Hello,

We sell creative toys, and we want a small wheeled robot that draws. A child of seven or older lays a sheet of A3 or larger on a table or floor. The robot drives over it, starts a picture sent from a phone, and asks the child aloud to finish it. It should be a rounded character with a face that lights up and one arm at its side that seems to hold a pen. Children will carry it by that arm.

It draws with washable mini markers, 12 mm across and 50 mm long, of up to 20 g. The child changes them without tools, and a capped spare travels on the robot. We want at least 20 mm/s while drawing, sharp corners, and a 100 mm square that closes within 2 mm. One large button starts and stops it, and a press must not shift the robot on the paper. It must not drive off a table.

It charges from USB Type-C (plug body 12.35 x 6.5 mm) and draws for 1.5 hours. The battery must be out of reach without a tool.

For the gift box, keep it within 170 mm long, 210 mm wide and 200 mm high, and under 600 g. The toy safety tests include a 70 N pull on the arm, a 110 N push on the button and a fall of 0.85 m, in which we reckon the battery strikes its cover with 250 N. A child will also lean on the top with 50 N.

We plan 20,000 a year, at a middle price for its shelf. Our suppliers are those of any toy firm: plastics and rubber moulders, die casters, press shops, turners, spring makers, foam and textile cutters, printers and electronics assemblers.

Regards

## Design

**What moves the pen**

The sheet is far wider than the robot may be, so a jointed drawing arm inside a 210 mm envelope can't cover it. The whole robot has to carry the pen.

The obvious place for the marker is the side arm, but that lies 92 mm from the middle. When the body turns for a corner, a pen there sweeps an arc and spoils the corner. On the axle line, midway between two driven wheels, the pen stays on its spot while the body spins. The working marker therefore goes there. The arm becomes a fixed handle, with the spare in its upright barrel.

**Four supports, one sprung**

The wheels stand 87 mm apart. One rear support would leave the rear corners free to tip under a leaning hand, so I use two, 60 mm behind the axle and 103 mm apart. They must run sideways when the body spins. Swivel castors kick as they reverse, so these are ball transfer units. A hand right above one of them adds 50 N to the robot's own 5.2 N, which is more than the 50 N that a unit with an acetal ball bears. I therefore take steel balls and specify 60 N, in the same 20 mm housing, since a larger cup would run into the rear sensors.

On four rigid supports an uneven table would unload a drive wheel. The left ball is therefore sprung and moves 0.7 mm down and 0.8 mm up before it meets hard stops. Its spring gives 0.16 N/mm x 8 mm = 1.3 N. I estimate about 1 N on each drive wheel with the pen down, to be confirmed on scales.

**Drive and accuracy**

DC gearmotors would need encoders. Geared 28BYJ-48 steppers only need their steps counted: a 32 mm wheel and 2,048 steps a turn give 100.5 / 2,048 = 0.05 mm a step. At 90 deg/s the robot runs at 25 mm/s.

Each motor is rated at 0.03 N m, or 0.03 / 0.016 = 1.9 N at the tread. A tyre under 1 N slips before that, so grip is the limit.

A leaning hand must not hang on the motor shaft, 11 mm out from the motor's face. The acetal wheel has an 8.8 mm journal that turns in a 9.1 mm saddle of the chassis. The saddle reaches 2 mm past the middle of the tread and takes the load after 0.15 mm.

A track error of 1% turns each corner by 0.9 deg. After three corners a 100 mm square misses its start by about 4 mm, so every robot draws a test square and stores its own wheel diameter and track.

**Lifting the marker**

The marker is pushed up from below into an acetal sleeve, where three sprung fingers grip it. The sleeve slides on a 4 mm steel rod in a bush reamed to 4.05 mm, and a fork on a post stops it turning. The bush is 27 mm long with the collar and the nib is 32 mm below it, so 0.05 mm of play becomes about 0.17 mm at the paper, or a quarter of a millimetre with the fork's.

A solenoid would draw current for as long as it holds the pen. A 9 g servo with a 5 mm crank lifts the sleeve 4 mm and stands at top dead centre with the pen up, so a pull on the marker doesn't turn it. A spring, the same as the ball's, presses the pen down with 0.65 N and lets it follow 1 mm below the paper's level. The servo works against about 1 N on 5 mm, or 0.005 N m, and is rated at 0.05 N m.

**A button that mustn't push the robot**

The tyres hold the robot against about 1 N. Common long-travel keys need 1.5 N or more, so I take a 0.3 N push switch. After 1.4 mm the cap's flange lands on two ears of the chassis, before the switch bottoms.

At 110 N each ear takes 55 N, about 4.2 mm above the middle of the 2 mm deck: 230 N mm. Spread over the 19 mm wide tab behind it, that is 18 MPa. Over the ear's own 6.5 mm it would be 53 MPa, more than ABS stands.

A push on to the stop still shoves the robot along, so the button must move to the crown and work downward, where a push adds grip. Its place between the face and the arch's root, its switch's mounting and a stop for 110 N must be worked out anew, and the stop tested early in place of these ears. A leaning hand will press the button there too, so the controller starts the robot only if the button is let go within a second.

**The arm as a handle**

The arch is screwed to the crown through a steel backing plate. Its other end stands in the barrel, which a cap and a hollow welded link tie back to the flank. Held only at the crown, the arch would put 70 N x 91 mm = 6.4 N m on its root, so the link is structural.

A pull beside the barrel sends nearly all 70 N down the link: 70 N x 22 mm = 1.5 N m at the flank. The link's tube sees about 3 MPa. Its 9 x 3.6 mm tongue, taking that moment alone, would see 80 MPa. It relies on the link's end bearing in its socket and on the arch's root, and this is the arm's weak spot. Since 80 MPa is about twice what ABS stands, the tongue must be made thicker before the moulds are cut, unless a sum of what each of the three carries clears it.

**Power, edges and face**

Four AA cells weigh about twice as much as one 18650, so a single protected 2,200 mAh cell lies across the floor. It holds 8.1 Wh, and at 4 W that is 2.0 hours. Four hooks and two captive M3 screws hold its door. The robot stays off while it charges.

Four infrared sensors stand outside the rectangle of tyres and balls. The front pair is 5.5 mm ahead of the tyres' contact, which leaves 0.22 s at 25 mm/s.

A display would cost more than the face needs. White lamps shine through a white PC diffuser with the navy PC lens moulded over it.

**Making 20,000 a year**

That number pays for moulds. The shells, arm and chassis are ABS, with 2.2 mm walls in the shells and draft on the deep faces. The base needs a side core for its rear windows and the dome one for the flank recess. The chassis holds motors, saddles and pen rod in one moulding, so one tool sets the pen between the wheels.

Wheels and sleeve are acetal for sliding, the crank is PA6 and the tyres are natural rubber. The springs are coiled, the backing plate is stamped and the foam pads are die-cut. Motors, servo, cell, ball units, speaker, sensors, connectors and screws are bought.

**Leads, assembly and service**

The main board lies behind the drive, over the cell. It takes pictures from the phone through a Bluetooth module, and its amplifier drives the speaker. All leads end in keyed plugs, and sockets of one kind share their pin order. The motor plugs pass 7 x 16 mm windows in the deck. The face lead has a loop so that the dome can be laid aside, and the cell lead has 40 mm of slack. The arm has no wires.

Motors, wheels, servo and pen lift are built on the chassis. Balls, speaker, sensors and two boards go into the base, then the chassis. Belt and button board follow, the leads are plugged in, and the dome with its arm is closed by four screws from below. Cell, door and markers come last. The cell can be changed without opening the body.

**Check against the brief**

The button's move to the crown is not yet in the model below, which can't be released without it.

- Size: met, 153.5 x 187.5 x 179 mm over button, power slider, barrel and arch, within 170 x 210 x 200 mm.
- Mass: not shown yet. I estimate 530 g, of which the two 12.7 mm steel balls are 17 g and the markers 10.5 g. Two markers of 20 g make it 560 g, too near the 600 g limit for an estimate, so a complete robot must be weighed with them before release.
- Sheet of A3 or larger: met, since the robot drives.
- Speed: met, 25 mm/s against the 20 mm/s asked.
- Sharp corners: to be tested. The body turns about the pen, but the nib has about a quarter of a millimetre of play.
- Picture from the phone, voice and lit face: to be tested with the software.
- Square within 2 mm: to be tested. Steps are counted, so a slipping wheel goes unnoticed.
- Markers: met for the 12 x 50 mm size, working and spare; full-length pens don't fit. They are changed by hand, and 20 g pulls with 0.2 N against a grip of at least 3 N.
- Running time: met on paper, 2.0 hours; a cell aged to 75% just reaches 1.5.
- USB-C charging and battery behind a tool: met. The window of 13.35 x 7.5 mm takes the 12.35 x 6.5 mm plug body, and the door opens only with a screwdriver.
- Press without shifting: not met yet, and still to be tested. The switch needs 0.3 N against the tyres' 1 N, but a child who pushes on to the stop can exceed that. The switch's dimensions must be checked with its maker before boards are ordered.
- Table edge: to be tested, above all on dark tables, since the sensors look down from 16 mm.
- Arm, 70 N: to be tested, at the crest and beside the barrel, once the link's tongue is thicker or cleared by that sum.
- Button, 110 N: to be tested with its new stop.
- Fall of 0.85 m: to be tested. At 250 N the door's hooks take about 33 N each on average, or 15 MPa; the cell lies off centre, so the hooks at one end take more.
- Leaning, 50 N: to be tested. Right above one ball, that unit bears at most 50 N + 5.2 N = 55.2 N, against the 60 N specified. The maker must confirm that rating for the 20 mm housing before the units are ordered.
- Price: not costed. Moulds, bought parts and assembly must be priced for 20,000 a year before release.

design.py (build123d, millimetres) builds the pieces and their assembly, and ends with product, the parts list, where each made piece names the folder of its shop programs. Its other words: bodies: what moves as one, the first standing still; joins: how the copies of a body hold; joints: a tree, each at 0 in the pose drawn; holds_by: the pair that keeps a setting, or hand, or load; lifted: off the floor for this move; flexible: thin and springy; stops: copies that meet at the end of a range; followers: pushed along until they touch; rolls: how it runs on the floor; springs: their two ends; cables: drawn only; order: each copy with the way it comes from, and how far; show: about six seconds of the product at work; slack: loose by nature, but captive; along: threaded on before the wire is fixed; bends: pressed aside as the other moves; in_place: wound, tied or threaded where it sits; carries: the load of its use; yearly: how many are made in a year; spec: the ratings, loads, sizes and flows of such a product; turn: leaves its place by turning; drives: what moves each axis; tools: tool points with their payload. Part 1 of 3:

FILE: design.py
"""Sketch robot: a two-wheeled drawing toy in a moulded dome, with a lifting marker midway between its wheels."""

import math
from functools import cache

from build123d import *


# ---------------------------------------------------------------- moulding and screws
WALL = 2.2
INNER_WALL = 1.8
RIB = 1.2
DRAFT = 1.0
PIN_DRAFT = 0.6
SHUT_OFF = 4  # the lean of faces on which the steels of a mould shut
WALL_ROUND, RIB_ROUND = INNER_WALL / 2, 0.5  # inside corners between walls, and at the roots of ribs and posts
VESTIGE = 0.5  # the most that a trimmed gate stands proud
PLAY = 0.1
BIG_BOSS, BIG_PILOT, BIG_CLEAR, BIG_HEAD_ROOM = 6.0, 2.35, 3.2, 6.4  # for 2.9 thread-forming screws
SMALL_BOSS, SMALL_PILOT, SMALL_CLEAR = 4.4, 1.8, 2.5  # for 2.2 thread-forming screws
BIG_SCREW, SMALL_SCREW, SERVO_SCREW = (2.9, 9.5), (2.2, 6.5), (2.2, 8)
CRUSH, CRUSH_RIB = 0.12, 0.5  # ribs of a press fit: how far each stands into the other piece, and its radius
BOARD = 1.6
STRAP_CORNER = 2
FAR = 200

# ---------------------------------------------------------------- body: the face looks along -y
HALF_WIDTH, FRONT, REAR = 78, -73.5, 75.5
FLOOR_Z, WAIST_Z, CROWN_Z, CROWN_Y = 7, 43, 128, -9
FLOOR_HALF_WIDTH, FLOOR_FRONT, FLOOR_REAR = 58, -48, 60
PLAN_POWER, FLOOR_POWER, TUB_POWER, CROWN_POWER = 2.12, 2.5, 2.25, 2.15  # 2 is an ellipse, more is fuller
SIDE_POWER, FRONT_POWER, REAR_POWER = 1.7, 1.42, 1.25
UPPER_SEAM = [(-72, 44), (-58, 41.8), (-36, 41.8), (-16, 45.6), (6, 45.6), (24, 42.5)]  # (y, z): it rises under the flank plate
LOWER_SEAM_Z, DIP_Z, DIP_HALF = 34.3, 27.8, 24
SEAM_GAP, TONGUE, REBATE = 0.3, 2.5, 1.1
FLOOR_TOP = FLOOR_Z + WALL

# ---------------------------------------------------------------- face
WINDOW_HALF, WINDOW_BOTTOM, WINDOW_TOP, WINDOW_POWERS = 41.5, 73.5, 118, (2.2, 4.3)
WINDOW_RIM = [(-0.5, -0.7), (0, 0), (0.9, 1.05), (2.1, 1.8), (3.6, 2.2), (5.5, 2.55)]  # (outward, up from the inner face)
FACE_Z, FACE_TILT = 95.5, 37
LENS_FRONT, LENS_BACK, LENS_LAP = WALL + PLAY, 4.1, 3.5
EYE_PITCH, EYE_HALF_AXES, PUPIL_HALF_AXES, PUPIL_SHIFT = 30.5, (7, 9.3), (3.6, 4.6), 2.3
LENS_PILOT, LENS_PILOT_WIDTH = 0.8, 1  # a bead that enters the window all round
PUPIL_TUNNEL, EYE_SKIN, DIFFUSER_BACK = 2.4, 1, 5.5  # each pupil fills through a tunnel under its white ring
SMILE_AT, SMILE_RADIUS, SMILE_ANGLE, SMILE_WIDTH = -11.5, 4, 130, 2.4
LIGHT_BOX, LIGHT_BOX_AT = (51, 31), -3.5
FACE_BOARD, FACE_BOARD_DEPTH = (66, 34), 16
FACE_SCREWS = [(x, LIGHT_BOX_AT + y) for x in (-29, 29) for y in (-12, 12)]

# ---------------------------------------------------------------- button
BUTTON_Z = 46.5
SURROUND_CREST = (11.9, -75.8)  # (radius, y)
SURROUND_FLANK = [(13.3, -75.1), (14.5, -72.8), (15.2, -68)]
RING_D, RING_FRONT, RING_BACK, RING_RIB_D, RING_RIB_Y, RING_RIB = 21.6, -75.3, -70.4, 23.6, -71.7, 1.2
BUTTON_D, BUTTON_RISE = 17.2, 2.2
BUTTON_FLANGE, BUTTON_GAP, BUTTON_TRAVEL = 1.2, 0.1, 1.4
BUTTON_STOP_Y, BUTTON_STOP = RING_BACK + BUTTON_FLANGE + BUTTON_TRAVEL, (6.5, 3, 7)  # two ears of the chassis take a hard push
BUTTON_BOARD_Y, BUTTON_BOARD_HALF, BUTTON_BOARD_NECK, BUTTON_BOARD_ZS, BOARD_PLAY = -63, 23, 6.5, (38, 59), 0.3
# The switch, an Alps SPPW8, closes half-way through the cap's travel and returns the cap. It needs 0.3 N; the tyres hold 1 N while the robot draws
TACT_BODY, TACT_HEIGHT, TACT_TRAVEL = (5, 4, 4), 6.1, 1.65
TACT_STEM_D, TACT_FLANGE, TACT_FLANGE_Z = 2, (3, 0.8), 2.5

# ---------------------------------------------------------------- arm: (x, z) of the arch are measured from the barrel's axis
BARREL_X, ARM_Y, ARCH_YAW = 92, 1, -11
ARCH_BACK = [(-111, 105), (-100, 126), (-87.5, 147), (-76, 162), (-60.5, 174), (-42.5, 179), (-25.5, 175.3), (-12.8, 166), (-5.3, 155), (-1, 144)]
ARCH_BELLY = [(-79.5, 104), (-76, 126), (-70.5, 143), (-59.5, 157.3), (-41.5, 163.7), (-28, 160), (-19.5, 152), (-13.8, 140), (-10.8, 128)]
ARCH_HALF, ARCH_WALL, ARCH_EDGE = 12.8, 2.0, 1.6
ARCH_END_X, ARCH_END_Z, ARCH_BOSS_X = -4.5, 132, -10.7
ARCH_GATE_Y, ARCH_GATE = 10.4, (3, 1.4)  # on the end that the barrel hides
ARCH_RIBS, ARCH_RIB, ARCH_RIB_ROUND = [(-72, 143.8), (-58, 158), (-44, 163), (-30, 161)], 1.1, 0.4  # (x, z) of each rib's tip
LINER_PROUD, LINER_SUNK, LINER_EDGE = 4.2, 1.5, 4.6
ROOT_X, ROOT_PITCH, ROOT_Z, BACKING = -91, 11, 112, 1.0
BARREL_D, BARREL_Z, BARREL_EDGE, NOTCH_WALL = 35, 108, 6, 1.5
MOUTH_D, MOUTH_X, MOUTH_Z, MOUTH_TILT = 19.2, 2.8, 150.8, 20
CAP_Z, CAP_D, CAP_GAP, CAP_SPIGOT = 96.8, 34, 0.7, 4
LINK_SPIGOT_D, LINK_SPIGOT, LIFTER_LEDGE = 15, 5, 8.4
# The mouth narrows to a throat, which leads the spare marker's cap into an O-ring; it pulls out at 3 N, and a thumb slide at the back lifts it
THROAT_D, THROAT_Z, THROAT, THROAT_WALL, FUNNEL_Z = 12.3, 125, 4, 1.5, 144
SPARE_RING, SPARE_RING_LIP_D, SPARE_RING_ROOM = (8.5, 2), 10, 2.3
LIFTER_RING, LIFTER_WEB, LIFTER_NECK, LIFTER_KNOB, LIFTER_TRAVEL = 1.6, 2.2, 5, (8, 2.6, 12), 16
SPARE_Z, KNOB_Z = CAP_Z + LIFTER_LEDGE + LIFTER_RING, BARREL_Z + CAP_SPIGOT + 0.3
LINK_ROWS = [  # upper edge (x, z), lower edge (x, z), half depth, fullness
    ((BARREL_X - 8.8, CAP_Z), (BARREL_X + 8.8, CAP_Z), 8.8, 2.0),
    ((83.6, 92), (100.2, 89), 8.4, 2.3),
    ((81.4, 87.6), (95.6, 80.6), 8.1, 2.6),
    ((77.3, 84.2), (88.8, 74), 8.3, 2.7),
    ((73, 82), (82.6, 67.6), 8.7, 2.6),
    ((69.2, 81), (77.2, 59.5), 9.2, 2.4),
]
LINK_PINS = [(91, 88), (80, 76)]
WELD_RIDGE, WELD_GROOVE = (0.6, 0.5), (0.75, 0.2)  # width and height of the energy director, and of the groove that it melts into
SOCKET_DEPTH = 3
TONGUE_X, TONGUE_Z, TONGUE_THICK, TONGUE_HALF = 57, 72.5, 3.6, 4.5
PLATE_HALF, PLATE_BOTTOM, PLATE_TOP, PLATE_POWERS, PLATE_TAPER, PLATE_PROUD, PLATE_SUNK = 18, 49.4, 89, (2.2, 2.8), 0.1, 0.6, 1.0
PLATE_SPRUE, PLATE_SPRUE_D = (62.4, ARM_Y, 78), 2  # the stub of the sprue stands free behind the socket, inside the dome

# ---------------------------------------------------------------- running gear
AXLE_Y, WHEEL_X, WHEEL_D, TYRE_WIDTH, TYRE_EDGE = -34, 43.5, 32, 12, 4
AXLE_Z = WHEEL_D / 2
HUB_D, HUB_WIDTH, GROOVE_D, GROOVE_WIDTH, JOURNAL_D = 20, 10, 17.6, 5, 8.8
HUB_CRUSH = 0.08  # how far each rib in the hub stands into a flat of the stepper's shaft
TYRE_STRETCH = 0.8  # the bore is moulded so much under the hub
MOTOR_X = 32.5  # 28BYJ-48: can, shaft offset, ears and shaft as sold
CAN_D, CAN_LENGTH, SHAFT_OFFSET, EAR_PITCH, EAR, PILOT_D, PILOT_LENGTH = 28, 19, 8, 35, 0.8, 9, 1.5
SHAFT_D, SHAFT_FLATS, SHAFT_LENGTH, FLAT_LENGTH = 5, 3, 10, 6
WIRE_COVER, WIRE_COVER_AT, WIRE_EXIT = (14.6, 8, 16), (13, 2.5), 4.5  # the wires leave the cover's outer face, so far behind the motor's front
MOTOR_Z = AXLE_Z + SHAFT_OFFSET
SCOOP, SCOOP_X, SCOOP_Z = (29, 38), 56, 13  # the base is scooped out round each wheel
BALL_D, BALL_X, BALL_Y, BALL_LIP_Z = 12.7, 51.5, 26, 6.2
CASTER_D, CASTER_TOP, CASTER_SHOULDER, CASTER_NOSE = 20, 16.5, 8.8, (6.4, 3.8)  # ball transfer unit as sold; its nose ends at (radius, z)
CUP_D, BALL_CAP_Z, BALL_CAP_PITCH, BALL_CAP_TURN = CASTER_D + 4 * PLAY, 18.1, 27, 30
BALL_DROP, BALL_LIFT = 0.7, 0.8  # the left ball is sprung, so that both wheels keep their share of the weight on any floor

# ---------------------------------------------------------------- chassis and pen lift
DECK_Z, DECK, DECK_HALF, CHEEK, CHEEK_HALF, CHEEK_BOTTOM = 44, 2, 22.5, 3.2, 13, 15
EAR_POST, EAR_POST_TOP = (10.7, 6), 29
LEAD_WINDOW, SERVO_RESTS = (7, 16), 19  # a stepper's JST XH plug of five ways passes the window, between the ribs that the servo rests on
SADDLE_D, SADDLE_WALL, SADDLE_END = PILOT_D + PLAY, 2.1, WHEEL_X + 2  # one bore seats the stepper's pilot and carries the wheel's journal
LEGS, LEG_Z = [(x, AXLE_Y + y) for y in (-19.5, 19.5) for x in (-17, 17)], 19
MARKER_D, MARKER_LENGTH, MARKER_NOSE, MARKER_EDGE = 12, 50, 10, 0.8
PEN_LIFT, PEN_OVERTRAVEL, PEN_HEADROOM = 4, 1, 1
PEN_TRAVEL = PEN_LIFT + PEN_OVERTRAVEL
COLLAR_Z, COLLAR, SLEEVE_D, SLEEVE_Z, SLEEVE_WALL = 61, 2, 15.6, 24.5, 1.4
PEN_FINGER, PEN_GRIP, SPIDER = 19, 0.3, (1.6, 3)  # each of three fingers presses with 4.5 N: the marker pulls out at 3 to 4 N
SLIT_LEAN = 3  # the slits between the fingers widen toward the mouth
ROD_D, ROD_LENGTH, ROD_OFFSET, ROD_SEAT, ROD_PRESS = 4, 40, 13, 3.5, 0.06  # ISO 2338 pin
BUSH_D, BUSH_BORE, BUSH_LENGTH = 7.2, 4.05, 25  # reamed: the nib has 0.2 of play
WELL_OPENING = 4.8  # from the rod to the open side of the bush's well, under the deck
PEN_STOP_Z = COLLAR_Z - BUSH_LENGTH - PEN_TRAVEL
RETAINER_Z, RETAINER_YS = COLLAR_Z + COLLAR + PEN_HEADROOM, (-13.5, 20.5)
PEN_SPRING_Z = PEN_LIFT + MARKER_LENGTH + SPIDER[1]
SPRING_D, SPRING_WIRE, SPRING_COILS, SPRING_FITTED, SPRING_FREE = 8, 0.5, 8, 10, 18
SERVO_CASE, SERVO_OFFSET, SERVO_PITCH, SERVO_EAR, SERVO_NOSE = (22.5, 12, 22.5), 5.5, 28, 2.4, 4
SERVO_EAR_DEPTH, SERVO_SHAFT = 8.4, 3.2
SERVO_SHAFT_D, SPLINE_ROOT_D, SPLINE_TEETH = 4.8, 4.35, 21  # the output spline of a 9 g servo
# With the pen up the crank stands at top dead centre: no setting of the spline drives the sleeve into its stop, and a pull on the marker doesn't turn the servo.
CRANK, CRANK_ARM, CRANK_FACE, CRANK_PIN_D, CRANK_PIN = 5, 2.2, 4.6, 4, 6.5
CRANK_UP, CRANK_DOWN = 90, 100
SERVO_X, SERVO_Y, SERVO_Z = -20.2, AXLE_Y + CRANK / 2, COLLAR_Z - CRANK_PIN_D / 2 - CRANK
SERVO_SCREWS = [SERVO_Y - SERVO_OFFSET + side * SERVO_PITCH / 2 for side in (-1, 1)]

# ---------------------------------------------------------------- inside of the base
TOWERS, TOWER_Z = [(-62, -21), (62, -21), (-46, 47.5), (46, 47.5)], 61
WELL, WELL_Z = (20.5, 46), 23.5  # a finger fits before and behind the marker
CELL_D, CELL_LENGTH, CELL_X = 18.5, 69, -8
BAY, BAY_Y, DOOR, DOOR_Z, DOOR_THICK, PAD, PAD_FITTED = (86, 19), 4, (91, 24), 11.8, 2.4, (44, 10, 4), 2.7
BAY_Z = DOOR_Z + PAD_FITTED + CELL_D
DOOR_HOOKS, DOOR_HOOK, DOOR_RIB, NAIL_NOTCH = (-35, -19, 19, 35), (10, 2.4, 1.8), (2, 4.5), (14, 5)
DOOR_SCREWS, DOOR_EAR, DOOR_PLAY = [(x, BAY_Y + 14.8) for x in (-24, 24)], 5.3, 0.3
# A necked M3 screw is run through the door's tapped ear, whose thread then keeps it captive; it draws on a brass insert. (diameter, length) each:
DOOR_SCREW, DOOR_NECK, THREAD_ROOM, INSERT = (3, 10), (2.2, 6.2), (4.4, 4.2), (4, 4)
RIBBON_X, RIBBON = 20.5, (10, 0.15)
CELL_SOCKET_X, CELL_SOCKET_BACK = 38.5, 7  # it hangs on its lead, and comes out of the bay with the cell
PLUG_WAY, PLUG_WAY_X = (10.6, 6.4), 35.9  # for the JST XH plug of that lead; it lies across the seat, so that the socket keeps a ledge at each end
SPEAKER_D, SPEAKER_HEIGHT, SPEAKER_Y, CLAMP_PITCH = 28, 5, 39, 39
SPEAKER_PAD, SPEAKER_PAD_FITTED = (18, 8, 3), 2.1
# Four sensors enclose both tyres and both balls, so one of them crosses a table's edge first on any course and in any turn.
SENSORS = {f"{end} {hand} sensor": (side * x, y) for end, x, y in (("front", 54, -39.5), ("rear", 55.5, 42)) for hand, side in (("left", 1), ("right", -1))}
SENSOR, SENSOR_Z, SENSOR_WINDOW, SENSOR_BOARD = (4.3, 6, 3.75), 16, (3, 5), 1
MAIN_BOARD, MAIN_Y, MAIN_Z = (80, 54), 22, 40
MAIN_SCREWS = [(-14, -18), (14, -18), (-30, 22), (30, 22)]
PORT_BOARD, PORT_Y, PORT_Z = (38, 20), 58.5, 23.4
PORT_SCREWS = [(-15, -1), (15, -1)]
USB_AT, SWITCH_AT, SWITCH_TRAVEL, SWITCH_LUGS = (7, 7.5), (-7.5, 7), 2, 8.2
USB_SHELL, SWITCH_BODY = (8.94, 7.35, 3.2), (8.6, 4.4, 4.4)  # USB Type-C receptacle; OS102011MA1Q slide switch
SLIDER, SWITCH_LEVER, WINDOW_PLAY = (5, 4.2), (2, 4), 0.5
CHARGE_LAMPS, LAMP_WINDOW = [(-16.3, 7.2), (16.3, 7.2)], (2, 2.6)

# Sockets on the boards: kind, (x, y) on the board, turn, and 1 on top or -1 underneath.
JST_SERIES = {"XH": ((3, 5), 2.5, 4.9, 5.75, 7), "PH": ((2, 3, 4, 5), 2, 3.9, 4.5, 6), "ZH": ((2, 3), 1.5, 3, 3.5, 4.5)}  # ways, pitch, ends, depth, height
JST_AMPS = {"XH": 3, "PH": 2, "ZH": 1}
JST = {f"{series}{ways}": (ways, *sizes) for series, (counts, *sizes) in JST_SERIES.items() for ways in counts}
PLUG_PROUD, CORE_D, CORE_PITCH, LEAD_BEND = 2, 1.0, 1.35, 4  # cores of 26 AWG (24 for the cell), which keep their ribbon's pitch into the plugs
MAIN_SOCKETS = {  # like sockets have like pins, so no lead fits where it would do harm
    "left motor": ("XH5", (28.5, -13), 0, 1),
    "right motor": ("XH5", (-28.5, -13), 0, 1),
    "servo": ("ZH3", (-23, -22.5), 0, 1),
    "front left sensor": ("PH3", (33, -22.5), 0, 1),
    "front right sensor": ("PH3", (-33, -22.5), 0, 1),
    "rear left sensor": ("PH3", (36.5, 14), 90, 1),
    "rear right sensor": ("PH3", (-36.5, 14), 90, 1),
    "button": ("PH4", (4, -22.5), 0, 1),
    "face": ("PH2", (-6, -22.5), 0, 1),
    "cell": ("XH3", (35.8, -3), 90, 1),
    "port": ("PH5", (18, 22.5), 0, 1),
    "speaker": ("ZH2", (-22, 22.5), 0, 1),
}
PORT_SOCKET = ("PH5", (4.5, -1.8), 0, 1)
BUTTON_SOCKET = ("PH4", (15.5, 8), 180, -1)  # underneath and turned, so that pin 1 lies toward +x at both ends of the flat lead
FACE_SOCKET = ("PH2", (0, 8), 180, -1)

UP, DOWN, LEFT, RIGHT, FORWARD, BACK = (0, 0, 1), (0, 0, -1), (1, 0, 0), (-1, 0, 0), (0, -1, 0), (0, 1, 0)
ARM = Location((BARREL_X, ARM_Y, 0), (0, 0, ARCH_YAW))


# ================================================================ shapes that several pieces share
def rise(length, angle=DRAFT):
    return length * math.tan(math.radians(angle))


def peg(at, d, length, way=UP, draft=PIN_DRAFT):
    """A boss or a cored hole: d across at its start, widening along way by its draft."""
    plane = Plane(at, z_dir=way)
    return Solid.make_cone(d / 2, d / 2 + rise(length, draft), length, plane) if draft else Solid.make_cylinder(d / 2, length, plane)


def pilot(at, d, length, way=UP):
    """A cored hole for a thread-forming screw, which narrows from its mouth."""
    return peg(at, d, length, way, -PIN_DRAFT)


def pad(at, size, length, way=UP, draft=DRAFT, corner=0.0, rim=0.0):
    """A rib, block or pocket: size at its start, widening along way by its draft. corner rounds the edges along it, rim those of its start."""
    plane, more = Plane(at, x_dir=(0, 1, 0) if way[0] else (1, 0, 0), z_dir=way), max(rise(length, draft), 0)
    with BuildPart() as part:
        with BuildSketch(Plane(plane.offset(length).origin, plane.x_dir, -plane.z_dir) if more else plane):
            Rectangle(size[0] + 2 * more, size[1] + 2 * more)
        extrude(amount=length, taper=abs(draft))
        if corner:
            fillet([edge for edge in part.edges() if abs((edge % 0).dot(plane.z_dir)) > 0.9], corner)
        if rim:
            fillet(part.faces().sort_by(Axis(at, way))[0].edges(), rim)
    return part.part


def socket_width(kind):
    ways, pitch, ends = JST[kind][:3]
    return (ways - 1) * pitch + ends


def oval(powers, count=28):
    """Points round a unit superellipse, from the top; one power for its upper and one for its lower half."""
    points = []
    for k in range(count):
        u, v = -math.sin(k * math.tau / count), math.cos(k * math.tau / count)
        power = powers[v < 0]
        radius = (abs(u) ** power + abs(v) ** power) ** (-1 / power)
        points.append((u * radius, v * radius))
    return points


def loop(points):
    return Wire([Edge.make_spline(points, periodic=True, parameters=list(range(len(points) + 1)))])


def plan(z, inset):
    """The body's section at height z, inset from its outside: half width, front, rear and fullness."""
    half, front, rear = HALF_WIDTH - inset, FRONT + inset, REAR - inset
    if z >= WAIST_Z:
        t = (z - WAIST_Z) / (CROWN_Z - inset - WAIST_Z)
        side, fore, aft = ((1 - t**power) ** (1 / CROWN_POWER) for power in (SIDE_POWER, FRONT_POWER, REAR_POWER))
        return half * side, CROWN_Y + (front - CROWN_Y) * fore, CROWN_Y + (rear - CROWN_Y) * aft, PLAN_POWER
    t = min((WAIST_Z - z) / (WAIST_Z - FLOOR_Z - inset), 1)
    full = math.sqrt(1 - t**TUB_POWER)
    sizes = [low + (high - low) * full for low, high in ((FLOOR_HALF_WIDTH, half), (FLOOR_FRONT, front), (FLOOR_REAR, rear))]
    return *sizes, PLAN_POWER + (FLOOR_POWER - PLAN_POWER) * t * t


def section(z, half, front, rear, power):
    return loop([(half * u, (front + rear + (rear - front) * v) / 2, z) for u, v in oval((power, power))])


@cache
def skin(inset=0.0):
    """The whole body as one solid, from which dome, belt, base, lens and flank plate are cut."""
    tub = [WAIST_Z - (WAIST_Z - FLOOR_Z - inset) * math.cos(math.radians(angle)) for angle in (0, *range(14, 90, 13))]
    dome = [WAIST_Z + (CROWN_Z - inset - WAIST_Z) * math.sin(math.radians(5.5 * k)) for k in range(17)]
    return Solid.make_loft([section(z, *plan(z, inset)) for z in tub + dome])


def on_front(x, z, inset):
    half, front, rear, power = plan(z, inset)
    return Vector(x, (front + rear - (rear - front) * (1 - abs(x / half) ** power) ** (1 / power)) / 2, z)


FACE = Plane(on_front(0, FACE_Z, LENS_FRONT), x_dir=(1, 0, 0), z_dir=Vector(0, -1, 0).rotate(Axis.X, -FACE_TILT))


def under(points, plane, depth):
    """All that lies under a line that runs level at each of its points, and on from its ends."""
    with BuildPart() as part:
        with BuildSketch(plane):
            with BuildLine():
                for a, b in zip(points, points[1:]):
                    middle = (a[0] + b[0]) / 2
                    Line(a, b) if a[1] == b[1] else Bezier(a, (middle, a[1]), (middle, b[1]), b)
                Polyline(points[-1], (FAR, points[-1][1]), (FAR, -FAR), (-FAR, -FAR), (-FAR, points[0][1]), points[0])
            make_face()
        extrude(amount=depth)
    return part.part


@cache
def under_upper_seam(lift=0.0):
    return under([(y, z + lift) for y, z in UPPER_SEAM], Plane.YZ.offset(-FAR), 2 * FAR)


@cache
def under_lower_seam(lift=0.0):
    level = LOWER_SEAM_Z + lift
    with BuildPart() as part:
        with Locations((0, 0, level)):
            Box(2 * FAR, 2 * FAR, FAR, align=(Align.CENTER, Align.CENTER, Align.MAX))
        with BuildSketch(Plane.XZ):
            with BuildLine():
                flank = [(DIP_HALF * 0.65, level - 2.4), (DIP_HALF, level)]
                Spline(*[(-x, z) for x, z in flank[::-1]], (0, DIP_Z + lift), *flank, tangents=((1, -0.1), (1, 0.1)))
                Polyline((DIP_HALF, level), (DIP_HALF, level + 5), (-DIP_HALF, level + 5), (-DIP_HALF, level))
            make_face()
        extrude(amount=FAR, mode=Mode.SUBTRACT)
    return part.part


@cache
def surround():
    """The raised ring round the button, shared by dome and belt."""
    lip, heel = (RING_D / 2 - 0.5, SURROUND_CREST[1] + 1), SURROUND_FLANK[-1][1] + 3
    with BuildPart() as part:
        with BuildSketch(Plane.XY.offset(BUTTON_Z)):
            with BuildLine():
                Spline(lip, SURROUND_CREST, *SURROUND_FLANK)
                Polyline(SURROUND_FLANK[-1], (SURROUND_FLANK[-1][0], heel), (0, heel), (0, lip[1]), lip)
            make_face()
        revolve(axis=Axis((0, 0, BUTTON_Z), (0, 1, 0)))
    return part.part.rotate(Axis((0, 0, BUTTON_Z), (0, 1, 0)), 90)


def ring_seat(drop):
    """Bore and groove for the button ring, drawn on straight for drop under the centre."""
    with BuildPart() as part:
        for d, y, length in ((RING_D, RING_BACK + 6, 20), (RING_RIB_D, RING_RIB_Y + 1.5 * PLAY, RING_RIB + 3 * PLAY)):
            with BuildSketch(Plane.XZ.offset(-y)):
                with Locations((0, BUTTON_Z - drop / 2)):
                    SlotCenterToCenter(drop, d + 2 * PLAY, rotation=90) if drop else Circle(d / 2 + PLAY)
            extrude(amount=length)
    return part.part


def window_edge(outward, up):
    """Points round the face window, moved outward along the dome's inner face and up from it."""
    middle, half = (WINDOW_TOP + WINDOW_BOTTOM) / 2, (WINDOW_TOP - WINDOW_BOTTOM) / 2
    edge = [on_front(WINDOW_HALF * u, middle + half * v, WALL) for u, v in oval(WINDOW_POWERS, 36)]
    points = []
    for before, point, after in zip(edge[-1:] + edge, edge, edge[1:] + edge[:1]):
        normal = (on_front(point.X + 0.1, point.Z, WALL) - point).cross(on_front(point.X, point.Z + 0.1, WALL) - point).normalized()
        points.append(point + (after - before).cross(normal).normalized() * outward + normal * up)
    return points


def on_face(points, height):
    return [point + FACE.z_dir * (height - FACE.to_local_coords(point).Z) for point in points]


@cache
def window():
    """The face opening with its soft rim."""
    rings = [window_edge(*step) for step in WINDOW_RIM]
    rim, inner, outer = [loop(ring) for ring in rings], loop(on_face(rings[0], -30)), loop(on_face(rings[-1], 15))
    sides = [Shell.make_loft([inner, rim[0]], ruled=True), Shell.make_loft(rim), Shell.make_loft([rim[-1], outer], ruled=True)]
    return Solid(Shell([Face(inner), *(face for side in sides for face in side.faces()), Face(outer)])).fix()


def plate_outline(grow):
    """The flank plate's outline, drawn through the dome's left wall; it widens outward by its draft."""
    middle, half = (PLATE_TOP + PLATE_BOTTOM) / 2, (PLATE_TOP - PLATE_BOTTOM) / 2
    ends = []
    for x, more in ((50, grow - 0.3), (90, grow + 0.3)):
        ends.append(loop([(x, ARM_Y + (PLATE_HALF + more) * u * (1 - PLATE_TAPER * v), middle + (half + more) * v) for u, v in oval(PLATE_POWERS)]))
    return Solid.make_loft(ends)


def link_section(row, grow=0.0, shift=0.0):
    (x0, z0), (x1, z1), depth, power = row
    middle, across = Vector((x0 + x1) / 2 + shift, ARM_Y, (z0 + z1) / 2), Vector(x0 - x1, 0, z0 - z1) / 2
    across = across.normalized() * (across.length + grow)
    return loop([middle + Vector(0, (depth + grow) * u, 0) + across * v for u, v in oval((power, power), 20)])


def link_root(*steps):
    """The link's last section drawn along x, through steps of (grow, shift)."""
    return Solid.make_loft([link_section(LINK_ROWS[-1], *step) for step in steps], ruled=True)


def root_pocket(grow):
    """The pocket in the crown that takes the two bosses of the arch."""
    width = BIG_BOSS + 2 * PLAY + 2 * grow
    return pad((ROOT_X, 0, ROOT_Z - grow), (width, width + ROOT_PITCH), 20, corner=width / 2 - 0.5).moved(ARM)


ROOT_SCREWS = [(ARM * Pos(ROOT_X, side * ROOT_PITCH / 2, ROOT_Z - WALL)).position for side in (-1, 1)]


# ================================================================ shells
def make_dome():
    posts = [(x, y, TOWER_Z) for x, y in TOWERS] + [(TONGUE_X, ARM_Y, TONGUE_Z + TONGUE_THICK / 2)]
    with BuildPart() as room:
        add(skin(REBATE) & under_upper_seam(TONGUE))
        add([skin(WALL), under_upper_seam(SEAM_GAP / 2)])
        add([peg(at, BIG_BOSS, 40) - pilot(at, BIG_PILOT, 40) for at in posts] + [root_pocket(WALL)], mode=Mode.SUBTRACT)
        for x, y in TOWERS:  # gussets tie the posts to the wall
            add(pad((math.hypot(x, y) + 9, 0, TOWER_Z + 4), (14, RIB), 30, draft=PIN_DRAFT).rotate(Axis.Z, math.degrees(math.atan2(y, x))), mode=Mode.SUBTRACT)
        add(pad((TONGUE_X - 6, ARM_Y, TONGUE_Z + 3), (8, RIB), 35, draft=PIN_DRAFT), mode=Mode.SUBTRACT)  # braces the link's post
        for side in (-1, 1):  # two ribs keep the button board in its slots
            add(pad((side * (BUTTON_BOARD_HALF - 1), BUTTON_BOARD_Y - 3.2, BUTTON_BOARD_ZS[1] + BOARD_PLAY), (RIB, 8), 10.3, draft=PIN_DRAFT), mode=Mode.SUBTRACT)
    with BuildPart() as dome:
        add([skin(), surround()])
        add(room.part, mode=Mode.SUBTRACT)
        add([window(), ring_seat(10), root_pocket(0)], mode=Mode.SUBTRACT)
        add(plate_outline(PLAY * 2) - skin(PLATE_SUNK), mode=Mode.SUBTRACT)
        add(link_root((2.1, -7), (2.4, 5)), mode=Mode.SUBTRACT)
        add([peg(at, BIG_CLEAR, WALL, draft=0) for at in ROOT_SCREWS], mode=Mode.SUBTRACT)
    return dome.part


def belt_hollow(wall):
    """The belt's inside, which widens all the way up for its draft."""
    return Solid.make_loft([section(z, *plan(like, wall)[:3], PLAN_POWER) for z, like in ((24, 24), (33, 32), (50, 45))], ruled=True)


def make_belt():
    with BuildPart() as tongues:
        add(skin(REBATE + PLAY) & under_upper_seam(TONGUE))
        add(under_lower_seam(-TONGUE), mode=Mode.SUBTRACT)
    with BuildPart() as belt:
        add([skin(), surround()])
        add(under_upper_seam(-SEAM_GAP / 2), mode=Mode.INTERSECT)
        add(under_lower_seam(SEAM_GAP / 2), mode=Mode.SUBTRACT)
        add(tongues.part)
        add(belt_hollow(WALL), mode=Mode.SUBTRACT)
        add(ring_seat(0), mode=Mode.SUBTRACT)
    return belt.part


def cell_bay(grow):
    return pad((0, BAY_Y, BAY_Z + grow), (BAY[0] + 2 * grow, BAY[1] + 2 * grow), BAY_Z, DOWN, corner=1.5 + grow, rim=WALL_ROUND + grow)


def door_recess(grow):
    """With room for the door's ears, and a notch for a nail."""
    return [
        pad((0, BAY_Y, DOOR_Z + grow), [size + 2 * grow for size in DOOR], DOOR_Z, DOWN, corner=4 + grow),
        *(peg((x, y, DOOR_Z + grow), 2 * (DOOR_EAR + grow), DOOR_Z, DOWN, DRAFT) for x, y in DOOR_SCREWS),
        pad((0, BAY_Y + DOOR[1] / 2 + 1.6, DOOR_Z + 1.5 + grow), [size + 2 * grow for size in NAIL_NOTCH], DOOR_Z, DOWN, corner=2 + grow),
    ]


def pen_well(grow):
    width = WELL[0] + 2 * grow
    return pad((0, AXLE_Y, WELL_Z + grow), (width, WELL[1] + 2 * grow), WELL_Z, DOWN, corner=width / 2 - 0.5, rim=WALL_ROUND + grow)


def wheel_scoops(grow, draft=DRAFT):
    return [pad((side * SCOOP_X, AXLE_Y, SCOOP_Z + grow), (SCOOP[0] + 2 * grow, SCOOP[1] + 2 * grow), SCOOP_Z, DOWN, draft, corner=5 + grow) for side in (-1, 1)]


def screw_towers(grow):
    return [peg((x, y, TOWER_Z - INNER_WALL + grow), BIG_HEAD_ROOM + 1.6 * grow, TOWER_Z - 4, DOWN) for x, y in TOWERS]


def base_pockets(grow):
    """What is hollowed from underneath."""
    return [cell_bay(grow), *door_recess(grow), pen_well(grow), *wheel_scoops(grow), *screw_towers(grow)]


BALLS = [(side * BALL_X, BALL_Y) for side in (1, -1)]
BALL_CAPS = [Location((x, y, BALL_CAP_Z), (0, 0, math.copysign(BALL_CAP_TURN, x))) for x, y in BALLS]
BALL_CAP_SCREWS = [tuple((cap * Pos(0, side * BALL_CAP_PITCH / 2, 0)).position) for cap in BALL_CAPS for side in (-1, 1)]
CLAMP_SCREWS = [(side * CLAMP_PITCH / 2, SPEAKER_Y, FLOOR_TOP + SPEAKER_HEIGHT + SPEAKER_PAD_FITTED) for side in (-1, 1)]
MAIN_POSTS = [(x, MAIN_Y + y, MAIN_Z) for x, y in MAIN_SCREWS]
PORT_POSTS = [(x, PORT_Y + y, PORT_Z) for x, y in PORT_SCREWS]
USB_MOUTH = (USB_AT[0], PORT_Y + PORT_BOARD[1] / 2, PORT_Z + BOARD + USB_SHELL[2] / 2)
SWITCH_MOUTH = (SWITCH_AT[0], PORT_Y + PORT_BOARD[1] / 2, PORT_Z + BOARD + SWITCH_BODY[2] / 2)


def port_windows(grow=0.0):
    """Openings in the rear wall for a USB Type-C plug's overmould (12.35 x 6.5), the slider and the two charge lamps."""
    more = 2 * (WINDOW_PLAY + grow)
    return [
        pad(USB_MOUTH, (12.35 + more, 6.5 + more), 40, (0, 1, 0), corner=2.5),
        pad(SWITCH_MOUTH, (SLIDER[0] + SWITCH_TRAVEL + more, SLIDER[1] + more), 40, (0, 1, 0), corner=1),
        *(pad((x, USB_MOUTH[1], PORT_Z + BOARD + 0.5), [size + 2 * grow for size in LAMP_WINDOW], 40, BACK, corner=0.8) for x, _ in CHARGE_LAMPS),
    ]


def hook_windows():
    """The door's hooks lie on the sills of these windows, which the core forms from above."""
    return [pad((x, BAY_Y - DOOR[1] / 2 - 1.2, DOOR_Z - DOOR_HOOK[2] - PLAY), (DOOR_HOOK[0] + 0.6, 2.8), 5) for x in DOOR_HOOKS]


def caster_room(drop):
    """The inside of a ball's cup, whose lip stops the housing's nose after it has sunk by drop."""
    slope = (CASTER_SHOULDER - CASTER_NOSE[1]) / (CASTER_D / 2 - CASTER_NOSE[0])
    cone = [(radius, CASTER_SHOULDER - drop + (radius - CASTER_D / 2) * slope) for radius in (CASTER_D / 2 - 1, CUP_D / 2)]
    with BuildPart() as room:
        with BuildSketch(Plane.XZ):
            Polygon((0, 0), (cone[0][0], 0), *cone, (CUP_D / 2 + rise(11, PIN_DRAFT), cone[1][1] + 11), (0, cone[1][1] + 11), align=None)
        revolve(axis=Axis.Z)
    return room.part


def crush_seat(at, size, depth, way=UP):
    """A pocket with four ribs, between which a part of that size is pressed down to at."""
    with BuildPart() as pocket:
        add(pad((0, 0, 0), (size[0] + PLAY, size[1] + PLAY), depth + 1))
        with GridLocations(size[0] + 2 * (CRUSH_RIB - CRUSH), size[1] / 2, 2, 2):
            Cylinder(CRUSH_RIB, depth - 1, align=(Align.CENTER, Align.CENTER, Align.MIN), mode=Mode.SUBTRACT)
    return pocket.part.moved(Plane(at, x_dir=LEFT, z_dir=way).location)


def sensor_pocket(at):
    """A sensor stands on the ledge round its window."""
    return crush_seat((*at, SENSOR_Z), SENSOR, SENSOR[2]) + pad((*at, 5), SENSOR_WINDOW, SENSOR_Z - 4, draft=PIN_DRAFT, corner=1.2)


def make_base():
    braced = [(at, at[2], 5.9) for at in BALL_CAP_SCREWS] + [(at, PORT_Z, 10) for at in PORT_POSTS]  # top of the boss, its height, depth of its hole
    free = [(at, at[2], 5.9) for at in CLAMP_SCREWS] + [(at, MAIN_Z - BAY_Z, 5.6) for at in MAIN_POSTS[:2]] + [(at, MAIN_Z, 17) for at in MAIN_POSTS[2:]]
    cups = [peg((x, y, BALL_CAP_Z), CUP_D + 3.2, BALL_CAP_Z - 4, DOWN) for x, y in BALLS]
    holders = [pad((*at, SENSOR_Z + SENSOR[2]), (SENSOR[0] + 2.6, SENSOR[1] + 2.6), 11, DOWN, PIN_DRAFT) for at in SENSORS.values()]
    insert_z, park, parked = DOOR_Z + THREAD_ROOM[1], (CELL_SOCKET_X, BAY_Y, BAY_Z), (JST["XH3"][3], socket_width("XH3"))
    with BuildPart() as room:
        add(skin(REBATE) - under_lower_seam(-TONGUE))
        add([skin(WALL), Solid.make_box(FAR, FAR, FAR, Plane((-FAR / 2, -FAR / 2, 0))) - under_lower_seam(-SEAM_GAP / 2)])
        add(wheel_scoops(INNER_WALL), mode=Mode.SUBTRACT)
        add([pen_well(INNER_WALL), *screw_towers(INNER_WALL)], mode=Mode.SUBTRACT)
        fillet(room.edges(Select.NEW), WALL_ROUND)
        add(cups, mode=Mode.SUBTRACT)
        fillet(room.edges(Select.NEW), RIB_ROUND)
        add([cell_bay(INNER_WALL), *door_recess(INNER_WALL), *holders], mode=Mode.SUBTRACT)
        add([peg((x, y, LEG_Z), BIG_BOSS, LEG_Z, DOWN) for x, y in LEGS] + [peg(at, SMALL_BOSS, height, DOWN) for at, height, _ in free], mode=Mode.SUBTRACT)
        fillet(room.edges(Select.NEW), RIB_ROUND)
        add([peg(at, SMALL_BOSS, height, DOWN) for at, height, _ in braced], mode=Mode.SUBTRACT)
        add([pad((x, y, z - 2.5), (RIB, 12), z, DOWN, PIN_DRAFT) for x, y, z in PORT_POSTS], mode=Mode.SUBTRACT)  # they take the push of a plug
        add([peg((x, y, insert_z + 6.8), INSERT[0] + 4, 11, DOWN) for x, y in DOOR_SCREWS], mode=Mode.SUBTRACT)
        add(peg((0, SPEAKER_Y, FLOOR_TOP + 2.5), SPEAKER_D + 0.6 + 2 * RIB, 4, DOWN) - peg((0, SPEAKER_Y, FLOOR_Z), SPEAKER_D + 0.5, 6), mode=Mode.SUBTRACT)
    with BuildPart() as base:
        add(skin())
        add([peg((x, y, BALL_LIP_Z), CUP_D, 5, draft=18) for x, y in BALLS])
        add(room.part, mode=Mode.SUBTRACT)
        add(base_pockets(0), mode=Mode.SUBTRACT)
        for side in (-1, 1):  # end stops of the cell
            add(pad((CELL_X + CELL_LENGTH / 2 + 1.5, BAY_Y + side * (BAY[1] / 2 - 1.5), DOOR_Z + 6), (1.6, 5), BAY_Z - DOOR_Z - 5.5, draft=PIN_DRAFT))
            fillet([edge for edge in base.edges(Select.NEW) if (edge @ 0.5).Z > DOOR_Z + 7 and abs((edge % 0.5).X) < 0.5], RIB_ROUND)
        add(pad((CELL_SOCKET_X + 0.5, BAY_Y, BAY_Z - 3), (parked[0] + 2 * RIB + 1.4, parked[1] + 2 * RIB + 0.4), 3.5))  # it parks the cell's socket
        add([caster_room(drop).moved(Pos(*at)) for at, drop in zip(BALLS, (BALL_DROP, PLAY / 2))], mode=Mode.SUBTRACT)
        openings = [pad((side * WHEEL_X, AXLE_Y, 5), (TYRE_WIDTH + 2, WHEEL_D + 1.5), 16, corner=5) for side in (-1, 1)]
        openings += [sensor_pocket(at) for at in SENSORS.values()]
        openings += [pad((5 * k, SPEAKER_Y, 5), (2, 20 - 2 * k * k), 6, corner=0.8) for k in range(-2, 3)]
        openings += [peg((0, AXLE_Y, WELL_Z - 1), SLEEVE_D + 1.2, 4, draft=0), crush_seat(park, parked[::-1], 3, DOWN).rotate(Axis(park, UP), 90)]
        openings += [pad((PLUG_WAY_X, BAY_Y, BAY_Z), PLUG_WAY, 4, way, draft) for way, draft in ((UP, 0), (DOWN, DRAFT))]
        openings.append(pad((RIBBON_X, BAY_Y, BAY_Z), (RIBBON[0] + 1, 8), 2 * RIBBON[1], draft=0))
        add(openings + port_windows() + hook_windows(), mode=Mode.SUBTRACT)
        holes = [peg((x, y, TOWER_Z), BIG_CLEAR, 3, DOWN, 0) for x, y in TOWERS] + [pilot((x, y, LEG_Z), BIG_PILOT, 8.4, DOWN) for x, y in LEGS]
        holes += [pilot(at, SMALL_PILOT, depth, DOWN) for at, _, depth in braced + free]
        holes += [pilot((x, y, DOOR_Z), *THREAD_ROOM) for x, y in DOOR_SCREWS] + [peg((x, y, insert_z), INSERT[0], INSERT[1] + 1.2, draft=0) for x, y in DOOR_SCREWS]
        add(holes, mode=Mode.SUBTRACT)
    return base.part


def make_flank_plate():
    with BuildPart() as plate:
        add(plate_outline(0) & skin(-PLATE_PROUD))
        add(skin(PLATE_SUNK - PLAY / 2), mode=Mode.SUBTRACT)
        add(link_root((1.8, -SOCKET_DEPTH - 1.5), (1.9, 3)) & skin())
        add(peg(PLATE_SPRUE, PLATE_SPRUE_D, 4, LEFT, DRAFT))
        add(link_root((0.2, -SOCKET_DEPTH), (0.35, -1), (3.2, 2.2)), mode=Mode.SUBTRACT)
        add(pad((TONGUE_X, ARM_Y, TONGUE_Z), (2 * TONGUE_HALF + 0.6, TONGUE_THICK + 0.4), 20, (1, 0, 0), 0), mode=Mode.SUBTRACT)
    return plate.part


# ================================================================ face: z points out of the lens's middle
@cache
def face_skin(inset):
    return FACE.to_local_coords(skin(inset))


def eyes_and_smile():
    """The eyes and the smile are lamps: islands of the diffuser that come up flush through the lens, which is moulded over them."""
    eyes = [(x, 0) for x in (-EYE_PITCH / 2, EYE_PITCH / 2)]
    with BuildPart() as part:
        with BuildSketch(Plane.XY.offset(-FACE_BOARD_DEPTH)):
            with Locations(*eyes):
                Ellipse(*EYE_HALF_AXES)
            with Locations(*eyes), Locations((PUPIL_SHIFT, 0)):
                Ellipse(*PUPIL_HALF_AXES, mode=Mode.SUBTRACT)
            SlotArc(Edge.make_circle(SMILE_RADIUS, Plane((0, SMILE_AT, 0)), 270 - SMILE_ANGLE / 2, 270 + SMILE_ANGLE / 2), SMILE_WIDTH)
        extrude(amount=20)
    return part.part


def pupil_tunnels(grow=0.0):
    length = EYE_HALF_AXES[0] + 1 - PUPIL_SHIFT
    with BuildPart() as part:
        add([pad((x + PUPIL_SHIFT + length / 2, 0, -FACE_BOARD_DEPTH), (length + 2 * grow, PUPIL_TUNNEL + 2 * grow), 20, draft=0) for x in (-EYE_PITCH / 2, EYE_PITCH / 2)])
        add(face_skin(LENS_FRONT + EYE_SKIN - grow), mode=Mode.INTERSECT)
    return part.part


def light_box(inset):
    return pad((0, LIGHT_BOX_AT, -FACE_BOARD_DEPTH), (LIGHT_BOX[0] - 2 * inset, LIGHT_BOX[1] - 2 * inset), 20, draft=-DRAFT, corner=5 - inset)


def window_prism(outward, up=0.0):
    """The window's outline, moved outward, drawn along the face's normal."""
    return Solid.extrude(Face(loop([FACE.to_local_coords(point) for point in on_face(window_edge(outward, up), -26)])), (0, 0, 30))


@cache
def face_pane():
    """The lens as its mould is cut, before the diffuser is laid in: wall, locating bead and bosses for the board."""
    with BuildPart() as room:
        add(face_skin(LENS_BACK))
        add([peg((x, y, -FACE_BOARD_DEPTH), SMALL_BOSS, FACE_BOARD_DEPTH) for x, y in FACE_SCREWS], mode=Mode.SUBTRACT)
    with BuildPart() as bead:
        add(window_prism(-1.5 * PLAY) & face_skin(LENS_FRONT - LENS_PILOT))
        add(window_prism(-1.5 * PLAY - LENS_PILOT_WIDTH), mode=Mode.SUBTRACT)
    with BuildPart() as pane:
        add(window_prism(LENS_LAP, -1) & face_skin(LENS_FRONT))
        add(room.part, mode=Mode.SUBTRACT)
        add(bead.part - face_skin(LENS_FRONT + LENS_PILOT))
        add([pilot((x, y, -FACE_BOARD_DEPTH), SMALL_PILOT, 5.6) for x, y in FACE_SCREWS], mode=Mode.SUBTRACT)
    return pane.part


def make_face_lens():
    with BuildPart() as lens:
        add(face_pane())
        add(eyes_and_smile(), mode=Mode.SUBTRACT)
        add(pupil_tunnels() - face_skin(DIFFUSER_BACK))
    return lens.part


def make_face_diffuser():
    with BuildPart() as diffuser:
        add([light_box(0) & face_skin(LENS_BACK), eyes_and_smile() & face_skin(LENS_FRONT)])
        add([pupil_tunnels(), light_box(1.3) & face_skin(DIFFUSER_BACK)], mode=Mode.SUBTRACT)
    return diffuser.part


def make_button_ring():
    """z points out of the body, from the back of the ring."""
    bore, outer, length, rib = BUTTON_D / 2 + 0.2, RING_D / 2, RING_BACK - RING_FRONT, RING_BACK - RING_RIB_Y
    with BuildPart() as ring:
        with BuildSketch(Plane.XZ) as section:
            Polygon((bore + 0.1, 0), (outer - 0.05, 0), (outer, rib), (RING_RIB_D / 2, rib), (RING_RIB_D / 2, rib + RING_RIB),
                    (outer, rib + RING_RIB), (outer - 0.05, length - 0.3), (bore, length), align=None)
            chamfer(section.vertices().group_by(Axis.X)[-1], 0.35)  # leads the rib into its groove
            fillet(section.vertices().sort_by(Axis.Y)[-2], 0.6)
        revolve(axis=Axis.Z)
        split(bisect_by=Plane.YZ.offset(VESTIGE - RING_RIB_D / 2))  # a flat on the rib keeps the gate off the groove
    return ring.part

def make_button_cap():
    """z as for the ring; the stem works the plunger of the switch, and the flange stops on the chassis."""
    radius, length, wall, stem = BUTTON_D / 2, RING_BACK - RING_FRONT, INNER_WALL, RING_BACK - BUTTON_BOARD_Y + TACT_HEIGHT + BUTTON_GAP
    with BuildPart() as cap:
        with BuildSketch(Plane.XZ):
            with BuildLine():
                Polyline((radius - 0.1, length), (radius, 0), (radius + RIB, 0), (radius + RIB, -BUTTON_FLANGE),
                         (radius - wall, -BUTTON_FLANGE), (radius - wall - 0.1, length - 1))
                TangentArc((0, length + BUTTON_RISE), (radius - 0.1, length), tangent=(1, 0))
                TangentArc((1.4, length + BUTTON_RISE - wall), (radius - wall - 0.1, length - 1), tangent=(1, -0.05))
                Polyline((1.4, length + BUTTON_RISE - wall), (1.25, stem + 0.3), (0.9, stem), (0, stem), (0, length + BUTTON_RISE))
            make_face()
        revolve(axis=Axis.Z)
    return cap.part


# ================================================================ arm
def beneath(points, out=0.0, half=30):
    """All that lies inside an arc of the arch, moved out along its normal, half wide each way."""
    arc = Edge.make_spline(points)
    moved = [arc.position_at(k / 16) + arc.tangent_at(k / 16).rotate(Axis.Z, 90) * out for k in range(17)]
    with BuildPart() as part:
        with BuildSketch(Plane.XZ):
            with BuildLine():
                Spline(*moved)
                Polyline(moved[-1], (moved[-1].X, 90), (moved[0].X, 90), moved[0])
            make_face()
        extrude(amount=half, both=True)
    return part.part


def arch_width(inset, draft=-PIN_DRAFT):
    """The arch's flat sides, which close in toward the top by their draft."""
    half = ARCH_HALF - inset
    with BuildPart() as part:
        with BuildSketch(Plane.YZ):
            Polygon(*[(side * (half + rise(z - ARCH_END_Z, draft)), z) for side, z in ((-1, 80), (1, 80), (1, 190), (-1, 190))], align=None)
        extrude(amount=130, both=True)
    return part.part


def arch_ends(lift=0.0):
    """What the arch stands on: the crown at its root, and the barrel's notch at its end."""
    return [skin(-PLAY / 2 - lift).moved(ARM.inverse()), Solid.make_box(80, 80, 60, Plane((-40, -40, ARCH_END_Z + lift - 60)))]


def arch_core(inset):
    """The arch's outside, inset, before its ends and its belly are cut."""
    return beneath(ARCH_BACK, -inset) & arch_width(inset)


def funnel(grow):
    """The barrel's mouth narrows to the throat. It stands upright and scoops the end of the arch, so that core and marker draw."""
    throat = [(0, z, THROAT_D / 2 + rise(z - THROAT_Z)) for z in (THROAT_Z, THROAT_Z + THROAT)]
    mouth = [(MOUTH_X, z, MOUTH_D / 2 + rise(z - MOUTH_Z)) for z in (FUNNEL_Z, MOUTH_Z + 20)]
    return Solid.make_loft([Wire.make_circle(radius + grow, Plane((x, 0, z))) for x, z, radius in throat + mouth], ruled=True)


def beyond_arch(grow):
    return [funnel(grow), pad((ARCH_END_X - grow + 15, 0, ARCH_END_Z - 5), (30, 60), 40, draft=PIN_DRAFT)]


def long_edges(part):
    return [edge for edge in part.edges() if edge.geom_type != GeomType.LINE and edge.length > 60]


def make_arch():
    feet = [(ROOT_X, side * ROOT_PITCH / 2, ROOT_Z) for side in (-1, 1)]
    end_boss = (ARCH_BOSS_X, 0, ARCH_END_Z)
    with BuildPart() as channel:
        add(arch_core(ARCH_WALL))
        fillet(long_edges(channel), ARCH_WALL / 2)
        for x, z in ARCH_RIBS:  # they stiffen the channel, and the liner stops on them
            add(pad((x, 0, z), (ARCH_RIB, 30), 25, draft=PIN_DRAFT) - beneath(ARCH_BELLY, LINER_SUNK + PLAY / 2), mode=Mode.SUBTRACT)
            fillet([edge for edge in channel.edges(Select.NEW) if abs((edge @ 0).X - (edge @ 1).X) < ARCH_RIB / 4], ARCH_RIB_ROUND)
        add(beyond_arch(ARCH_WALL), mode=Mode.SUBTRACT)
    with BuildPart() as arch:
        add(arch_core(0))
        fillet(long_edges(arch), ARCH_EDGE)
        add(channel.part, mode=Mode.SUBTRACT)
        add([beneath(ARCH_BELLY), *arch_ends()], mode=Mode.SUBTRACT)
        add(beyond_arch(0), mode=Mode.SUBTRACT)
        for at in [*feet, end_boss]:
            add(peg(at, BIG_BOSS - 0.2, 40) & beneath(ARCH_BACK, -ARCH_WALL / 2))
            add(pilot(at, BIG_PILOT, 21), mode=Mode.SUBTRACT)
    return arch.part


def liner_body(wall, draft):
    """A band with a round belly, wall inside the liner's face."""
    with BuildPart() as part:
        add(beneath(ARCH_BELLY, 8) & arch_width(ARCH_WALL + PLAY / 2 + wall, draft))
        add(beneath(ARCH_BELLY, wall - LINER_PROUD), mode=Mode.SUBTRACT)
        fillet(sorted(long_edges(part), key=lambda edge: edge.length)[:2], LINER_EDGE - wall)
    return part.part


def make_arch_liner():
    with BuildPart() as liner:
        add(liner_body(0, -PIN_DRAFT) & beneath(ARCH_BELLY, LINER_SUNK))
        add(liner_body(ARCH_WALL, PIN_DRAFT), mode=Mode.SUBTRACT)
        add(arch_ends(), mode=Mode.SUBTRACT)
    return liner.part


def barrel_body(inset):
    """An upright tube whose round shoulder tilts toward the mouth."""
    radius, edge = BARREL_D / 2 - inset, BARREL_EDGE - inset
    top = radius - rise(MOUTH_Z - BARREL_EDGE - BARREL_Z, PIN_DRAFT)
    ring = lambda r, z, tilt: loop([(r * v, r * u, z - rise(r * v - MOUTH_X, MOUTH_TILT) * tilt) for u, v in oval((2, 2), 16)])
    shoulder = [ring(top - edge * (1 - math.cos(a)), MOUTH_Z - inset - edge * (1 - math.sin(a)), 1) for a in (math.radians(k * 17) for k in range(6))]
    with BuildPart() as part:
        add([Solid.make_loft([ring(radius, BARREL_Z, 0), shoulder[0]], ruled=True), Solid.make_loft(shoulder)])
    return part.part


def barrel_notch(grow):
    """The arch's end stands in this notch."""
    return pad((ARCH_END_X + PLAY - 15, 0, ARCH_END_Z - grow), (30 + 2 * grow, 2 * (ARCH_HALF + 1.5 * PLAY + grow)), 30, draft=PIN_DRAFT)


def gate_window():
    """Through the notch's wall, for the vestige of the arch's gate."""
    return pad((ARCH_END_X + 1, ARCH_GATE_Y, ARCH_END_Z + ARCH_GATE[1] + 0.6), (2, ARCH_GATE[0] + 1), 4, DOWN, SHUT_OFF, corner=0.5)


def notch_cove():
    """It rounds the corner between the barrel's wall and the underside of the notch's floor, which takes the pull on the handle."""
    radius, z = BARREL_D / 2 - INNER_WALL - rise(ARCH_END_Z - BARREL_Z, PIN_DRAFT) + PLAY, ARCH_END_Z - NOTCH_WALL
    with BuildPart() as room:
        add(peg((0, 0, z), 2 * radius, 3, DOWN))
        fillet(room.edges().sort_by(Axis.Z)[-1], WALL_ROUND + PLAY)
    with BuildPart() as cove:
        extrude(barrel_notch(NOTCH_WALL).faces().sort_by(Axis.Z)[0], amount=2, taper=DRAFT)
        add(room.part, mode=Mode.SUBTRACT)
    return cove.part


def lifter_slot():
    top = KNOB_Z + LIFTER_NECK + LIFTER_TRAVEL
    return pad((0, BARREL_D / 2 - 1, top), (LIFTER_WEB + 3 * PLAY, 4), top - BARREL_Z + 1, DOWN, PIN_DRAFT)


def make_barrel():
    with BuildPart() as room:
        add(barrel_body(INNER_WALL))
        add([funnel(THROAT_WALL), barrel_notch(NOTCH_WALL) + notch_cove()], mode=Mode.SUBTRACT)
    with BuildPart() as barrel:
        add(barrel_body(0))
        add(room.part, mode=Mode.SUBTRACT)
        add([funnel(0), barrel_notch(0)], mode=Mode.SUBTRACT)
        add([lifter_slot(), gate_window(), peg((ARCH_BOSS_X, 0, ARCH_END_Z), BIG_CLEAR, 3, DOWN, 0)], mode=Mode.SUBTRACT)
    return barrel.part


LIFTER_RISE = KNOB_Z - CAP_Z - LIFTER_LEDGE
LIFTER_UNDERSIDE = [(7.5, 0), (13.5, LIFTER_RISE)]


def make_spare_lifter():
    """z from the underside of the ring, on which the spare marker's shoulder stands. Shoe and knob straddle the barrel's wall."""
    wide, thick, high = LIFTER_KNOB
    shoe, knob, neck = BARREL_D / 2 - INNER_WALL - 0.65, BARREL_D / 2 + PLAY, LIFTER_RISE + LIFTER_NECK
    with BuildPart() as web:
        with BuildSketch(Plane.YZ):
            Polygon((6.4, 0), *LIFTER_UNDERSIDE, (knob + 1, LIFTER_RISE), (knob + 1, neck), (shoe - 1, neck), (7.9, 3.5), (6.4, 2.6), align=None)
        extrude(amount=LIFTER_WEB, both=True)
        add(pad((0, 12, 0), (LIFTER_WEB + 2 * rise(LIFTER_RISE, PIN_DRAFT), 20), neck + 1, draft=-PIN_DRAFT), mode=Mode.INTERSECT)
    with BuildPart() as lifter:
        with BuildSketch(Plane.XZ):
            Polygon((5, 0), (7.9, 0), (7.85, LIFTER_RING), (5.6, LIFTER_RING), (5, LIFTER_RING - 0.8), align=None)
        revolve(axis=Axis.Z)
        add([web.part, pad((0, shoe - 0.8, LIFTER_RISE), (5.4, 1.6), high, draft=-PIN_DRAFT)])
        add(pad((0, knob + thick / 2, LIFTER_RISE), (wide, thick), high, draft=-PIN_DRAFT, corner=0.8))
    return lifter.part


def make_barrel_cap():
    """z from the cap's underside. The link is cemented in the socket, and shuts the O-ring in under the ledge, on which the lifter rests."""
    rim, top, spigot = CAP_D / 2, BARREL_Z - CAP_Z, BARREL_D / 2 - INNER_WALL - PLAY
    socket, bore, depth = LINK_SPIGOT_D / 2 + PLAY, SPARE_RING_LIP_D / 2, LINK_SPIGOT + SPARE_RING_ROOM
    with BuildPart() as cap:
        with BuildSketch(Plane.XZ):
            with BuildLine():
                Spline((socket + 1.8, 0), (13.8, 2.4), (16.3, 6), (rim, top - CAP_GAP))
                Polyline((rim, top - CAP_GAP), (rim - 0.8, top - CAP_GAP), (rim - 0.8, top), (spigot, top), (spigot - 0.05, top + CAP_SPIGOT - 0.4),
                         (spigot - 0.4, top + CAP_SPIGOT), (spigot - 1.2, top + CAP_SPIGOT), (spigot - 1.3, top - 3))
                Spline((spigot - 1.3, top - 3), (12.8, 4.4), (socket + 1.6, 2.2))
                Polyline((socket + 1.6, 2.2), (socket + 1.5, LINK_SPIGOT + 0.8), (socket + 0.5, LIFTER_LEDGE), (bore, LIFTER_LEDGE), (bore, depth),
                         (socket - 1, depth), (socket, LINK_SPIGOT + 0.3), (socket + 0.05, 0.3), (socket + 0.35, 0), (socket + 1.8, 0))
            make_face()
        revolve(axis=Axis.Z)
    return cap.part


def link_body(inset):
    """The curved link, inset, with its root in the flank plate, before its spigot for the cap is added."""
    (x0, z0), (x1, z1) = LINK_ROWS[-1][:2]
    end = Vector((x0 + x1) / 2 - SOCKET_DEPTH + inset, ARM_Y, (z0 + z1) / 2)
    outward = Vector(z0 - z1, 0, x1 - x0).normalized()
    with BuildPart() as part:
        add(Solid.make_loft([link_section(row, -inset) for row in LINK_ROWS]))
        add(link_root((-inset, -SOCKET_DEPTH - 1), (-inset, 0)))
        for side in (-1, 1):
            split(bisect_by=Plane(end, z_dir=outward + Vector(0, side * rise(1), 0)))
    return part.part
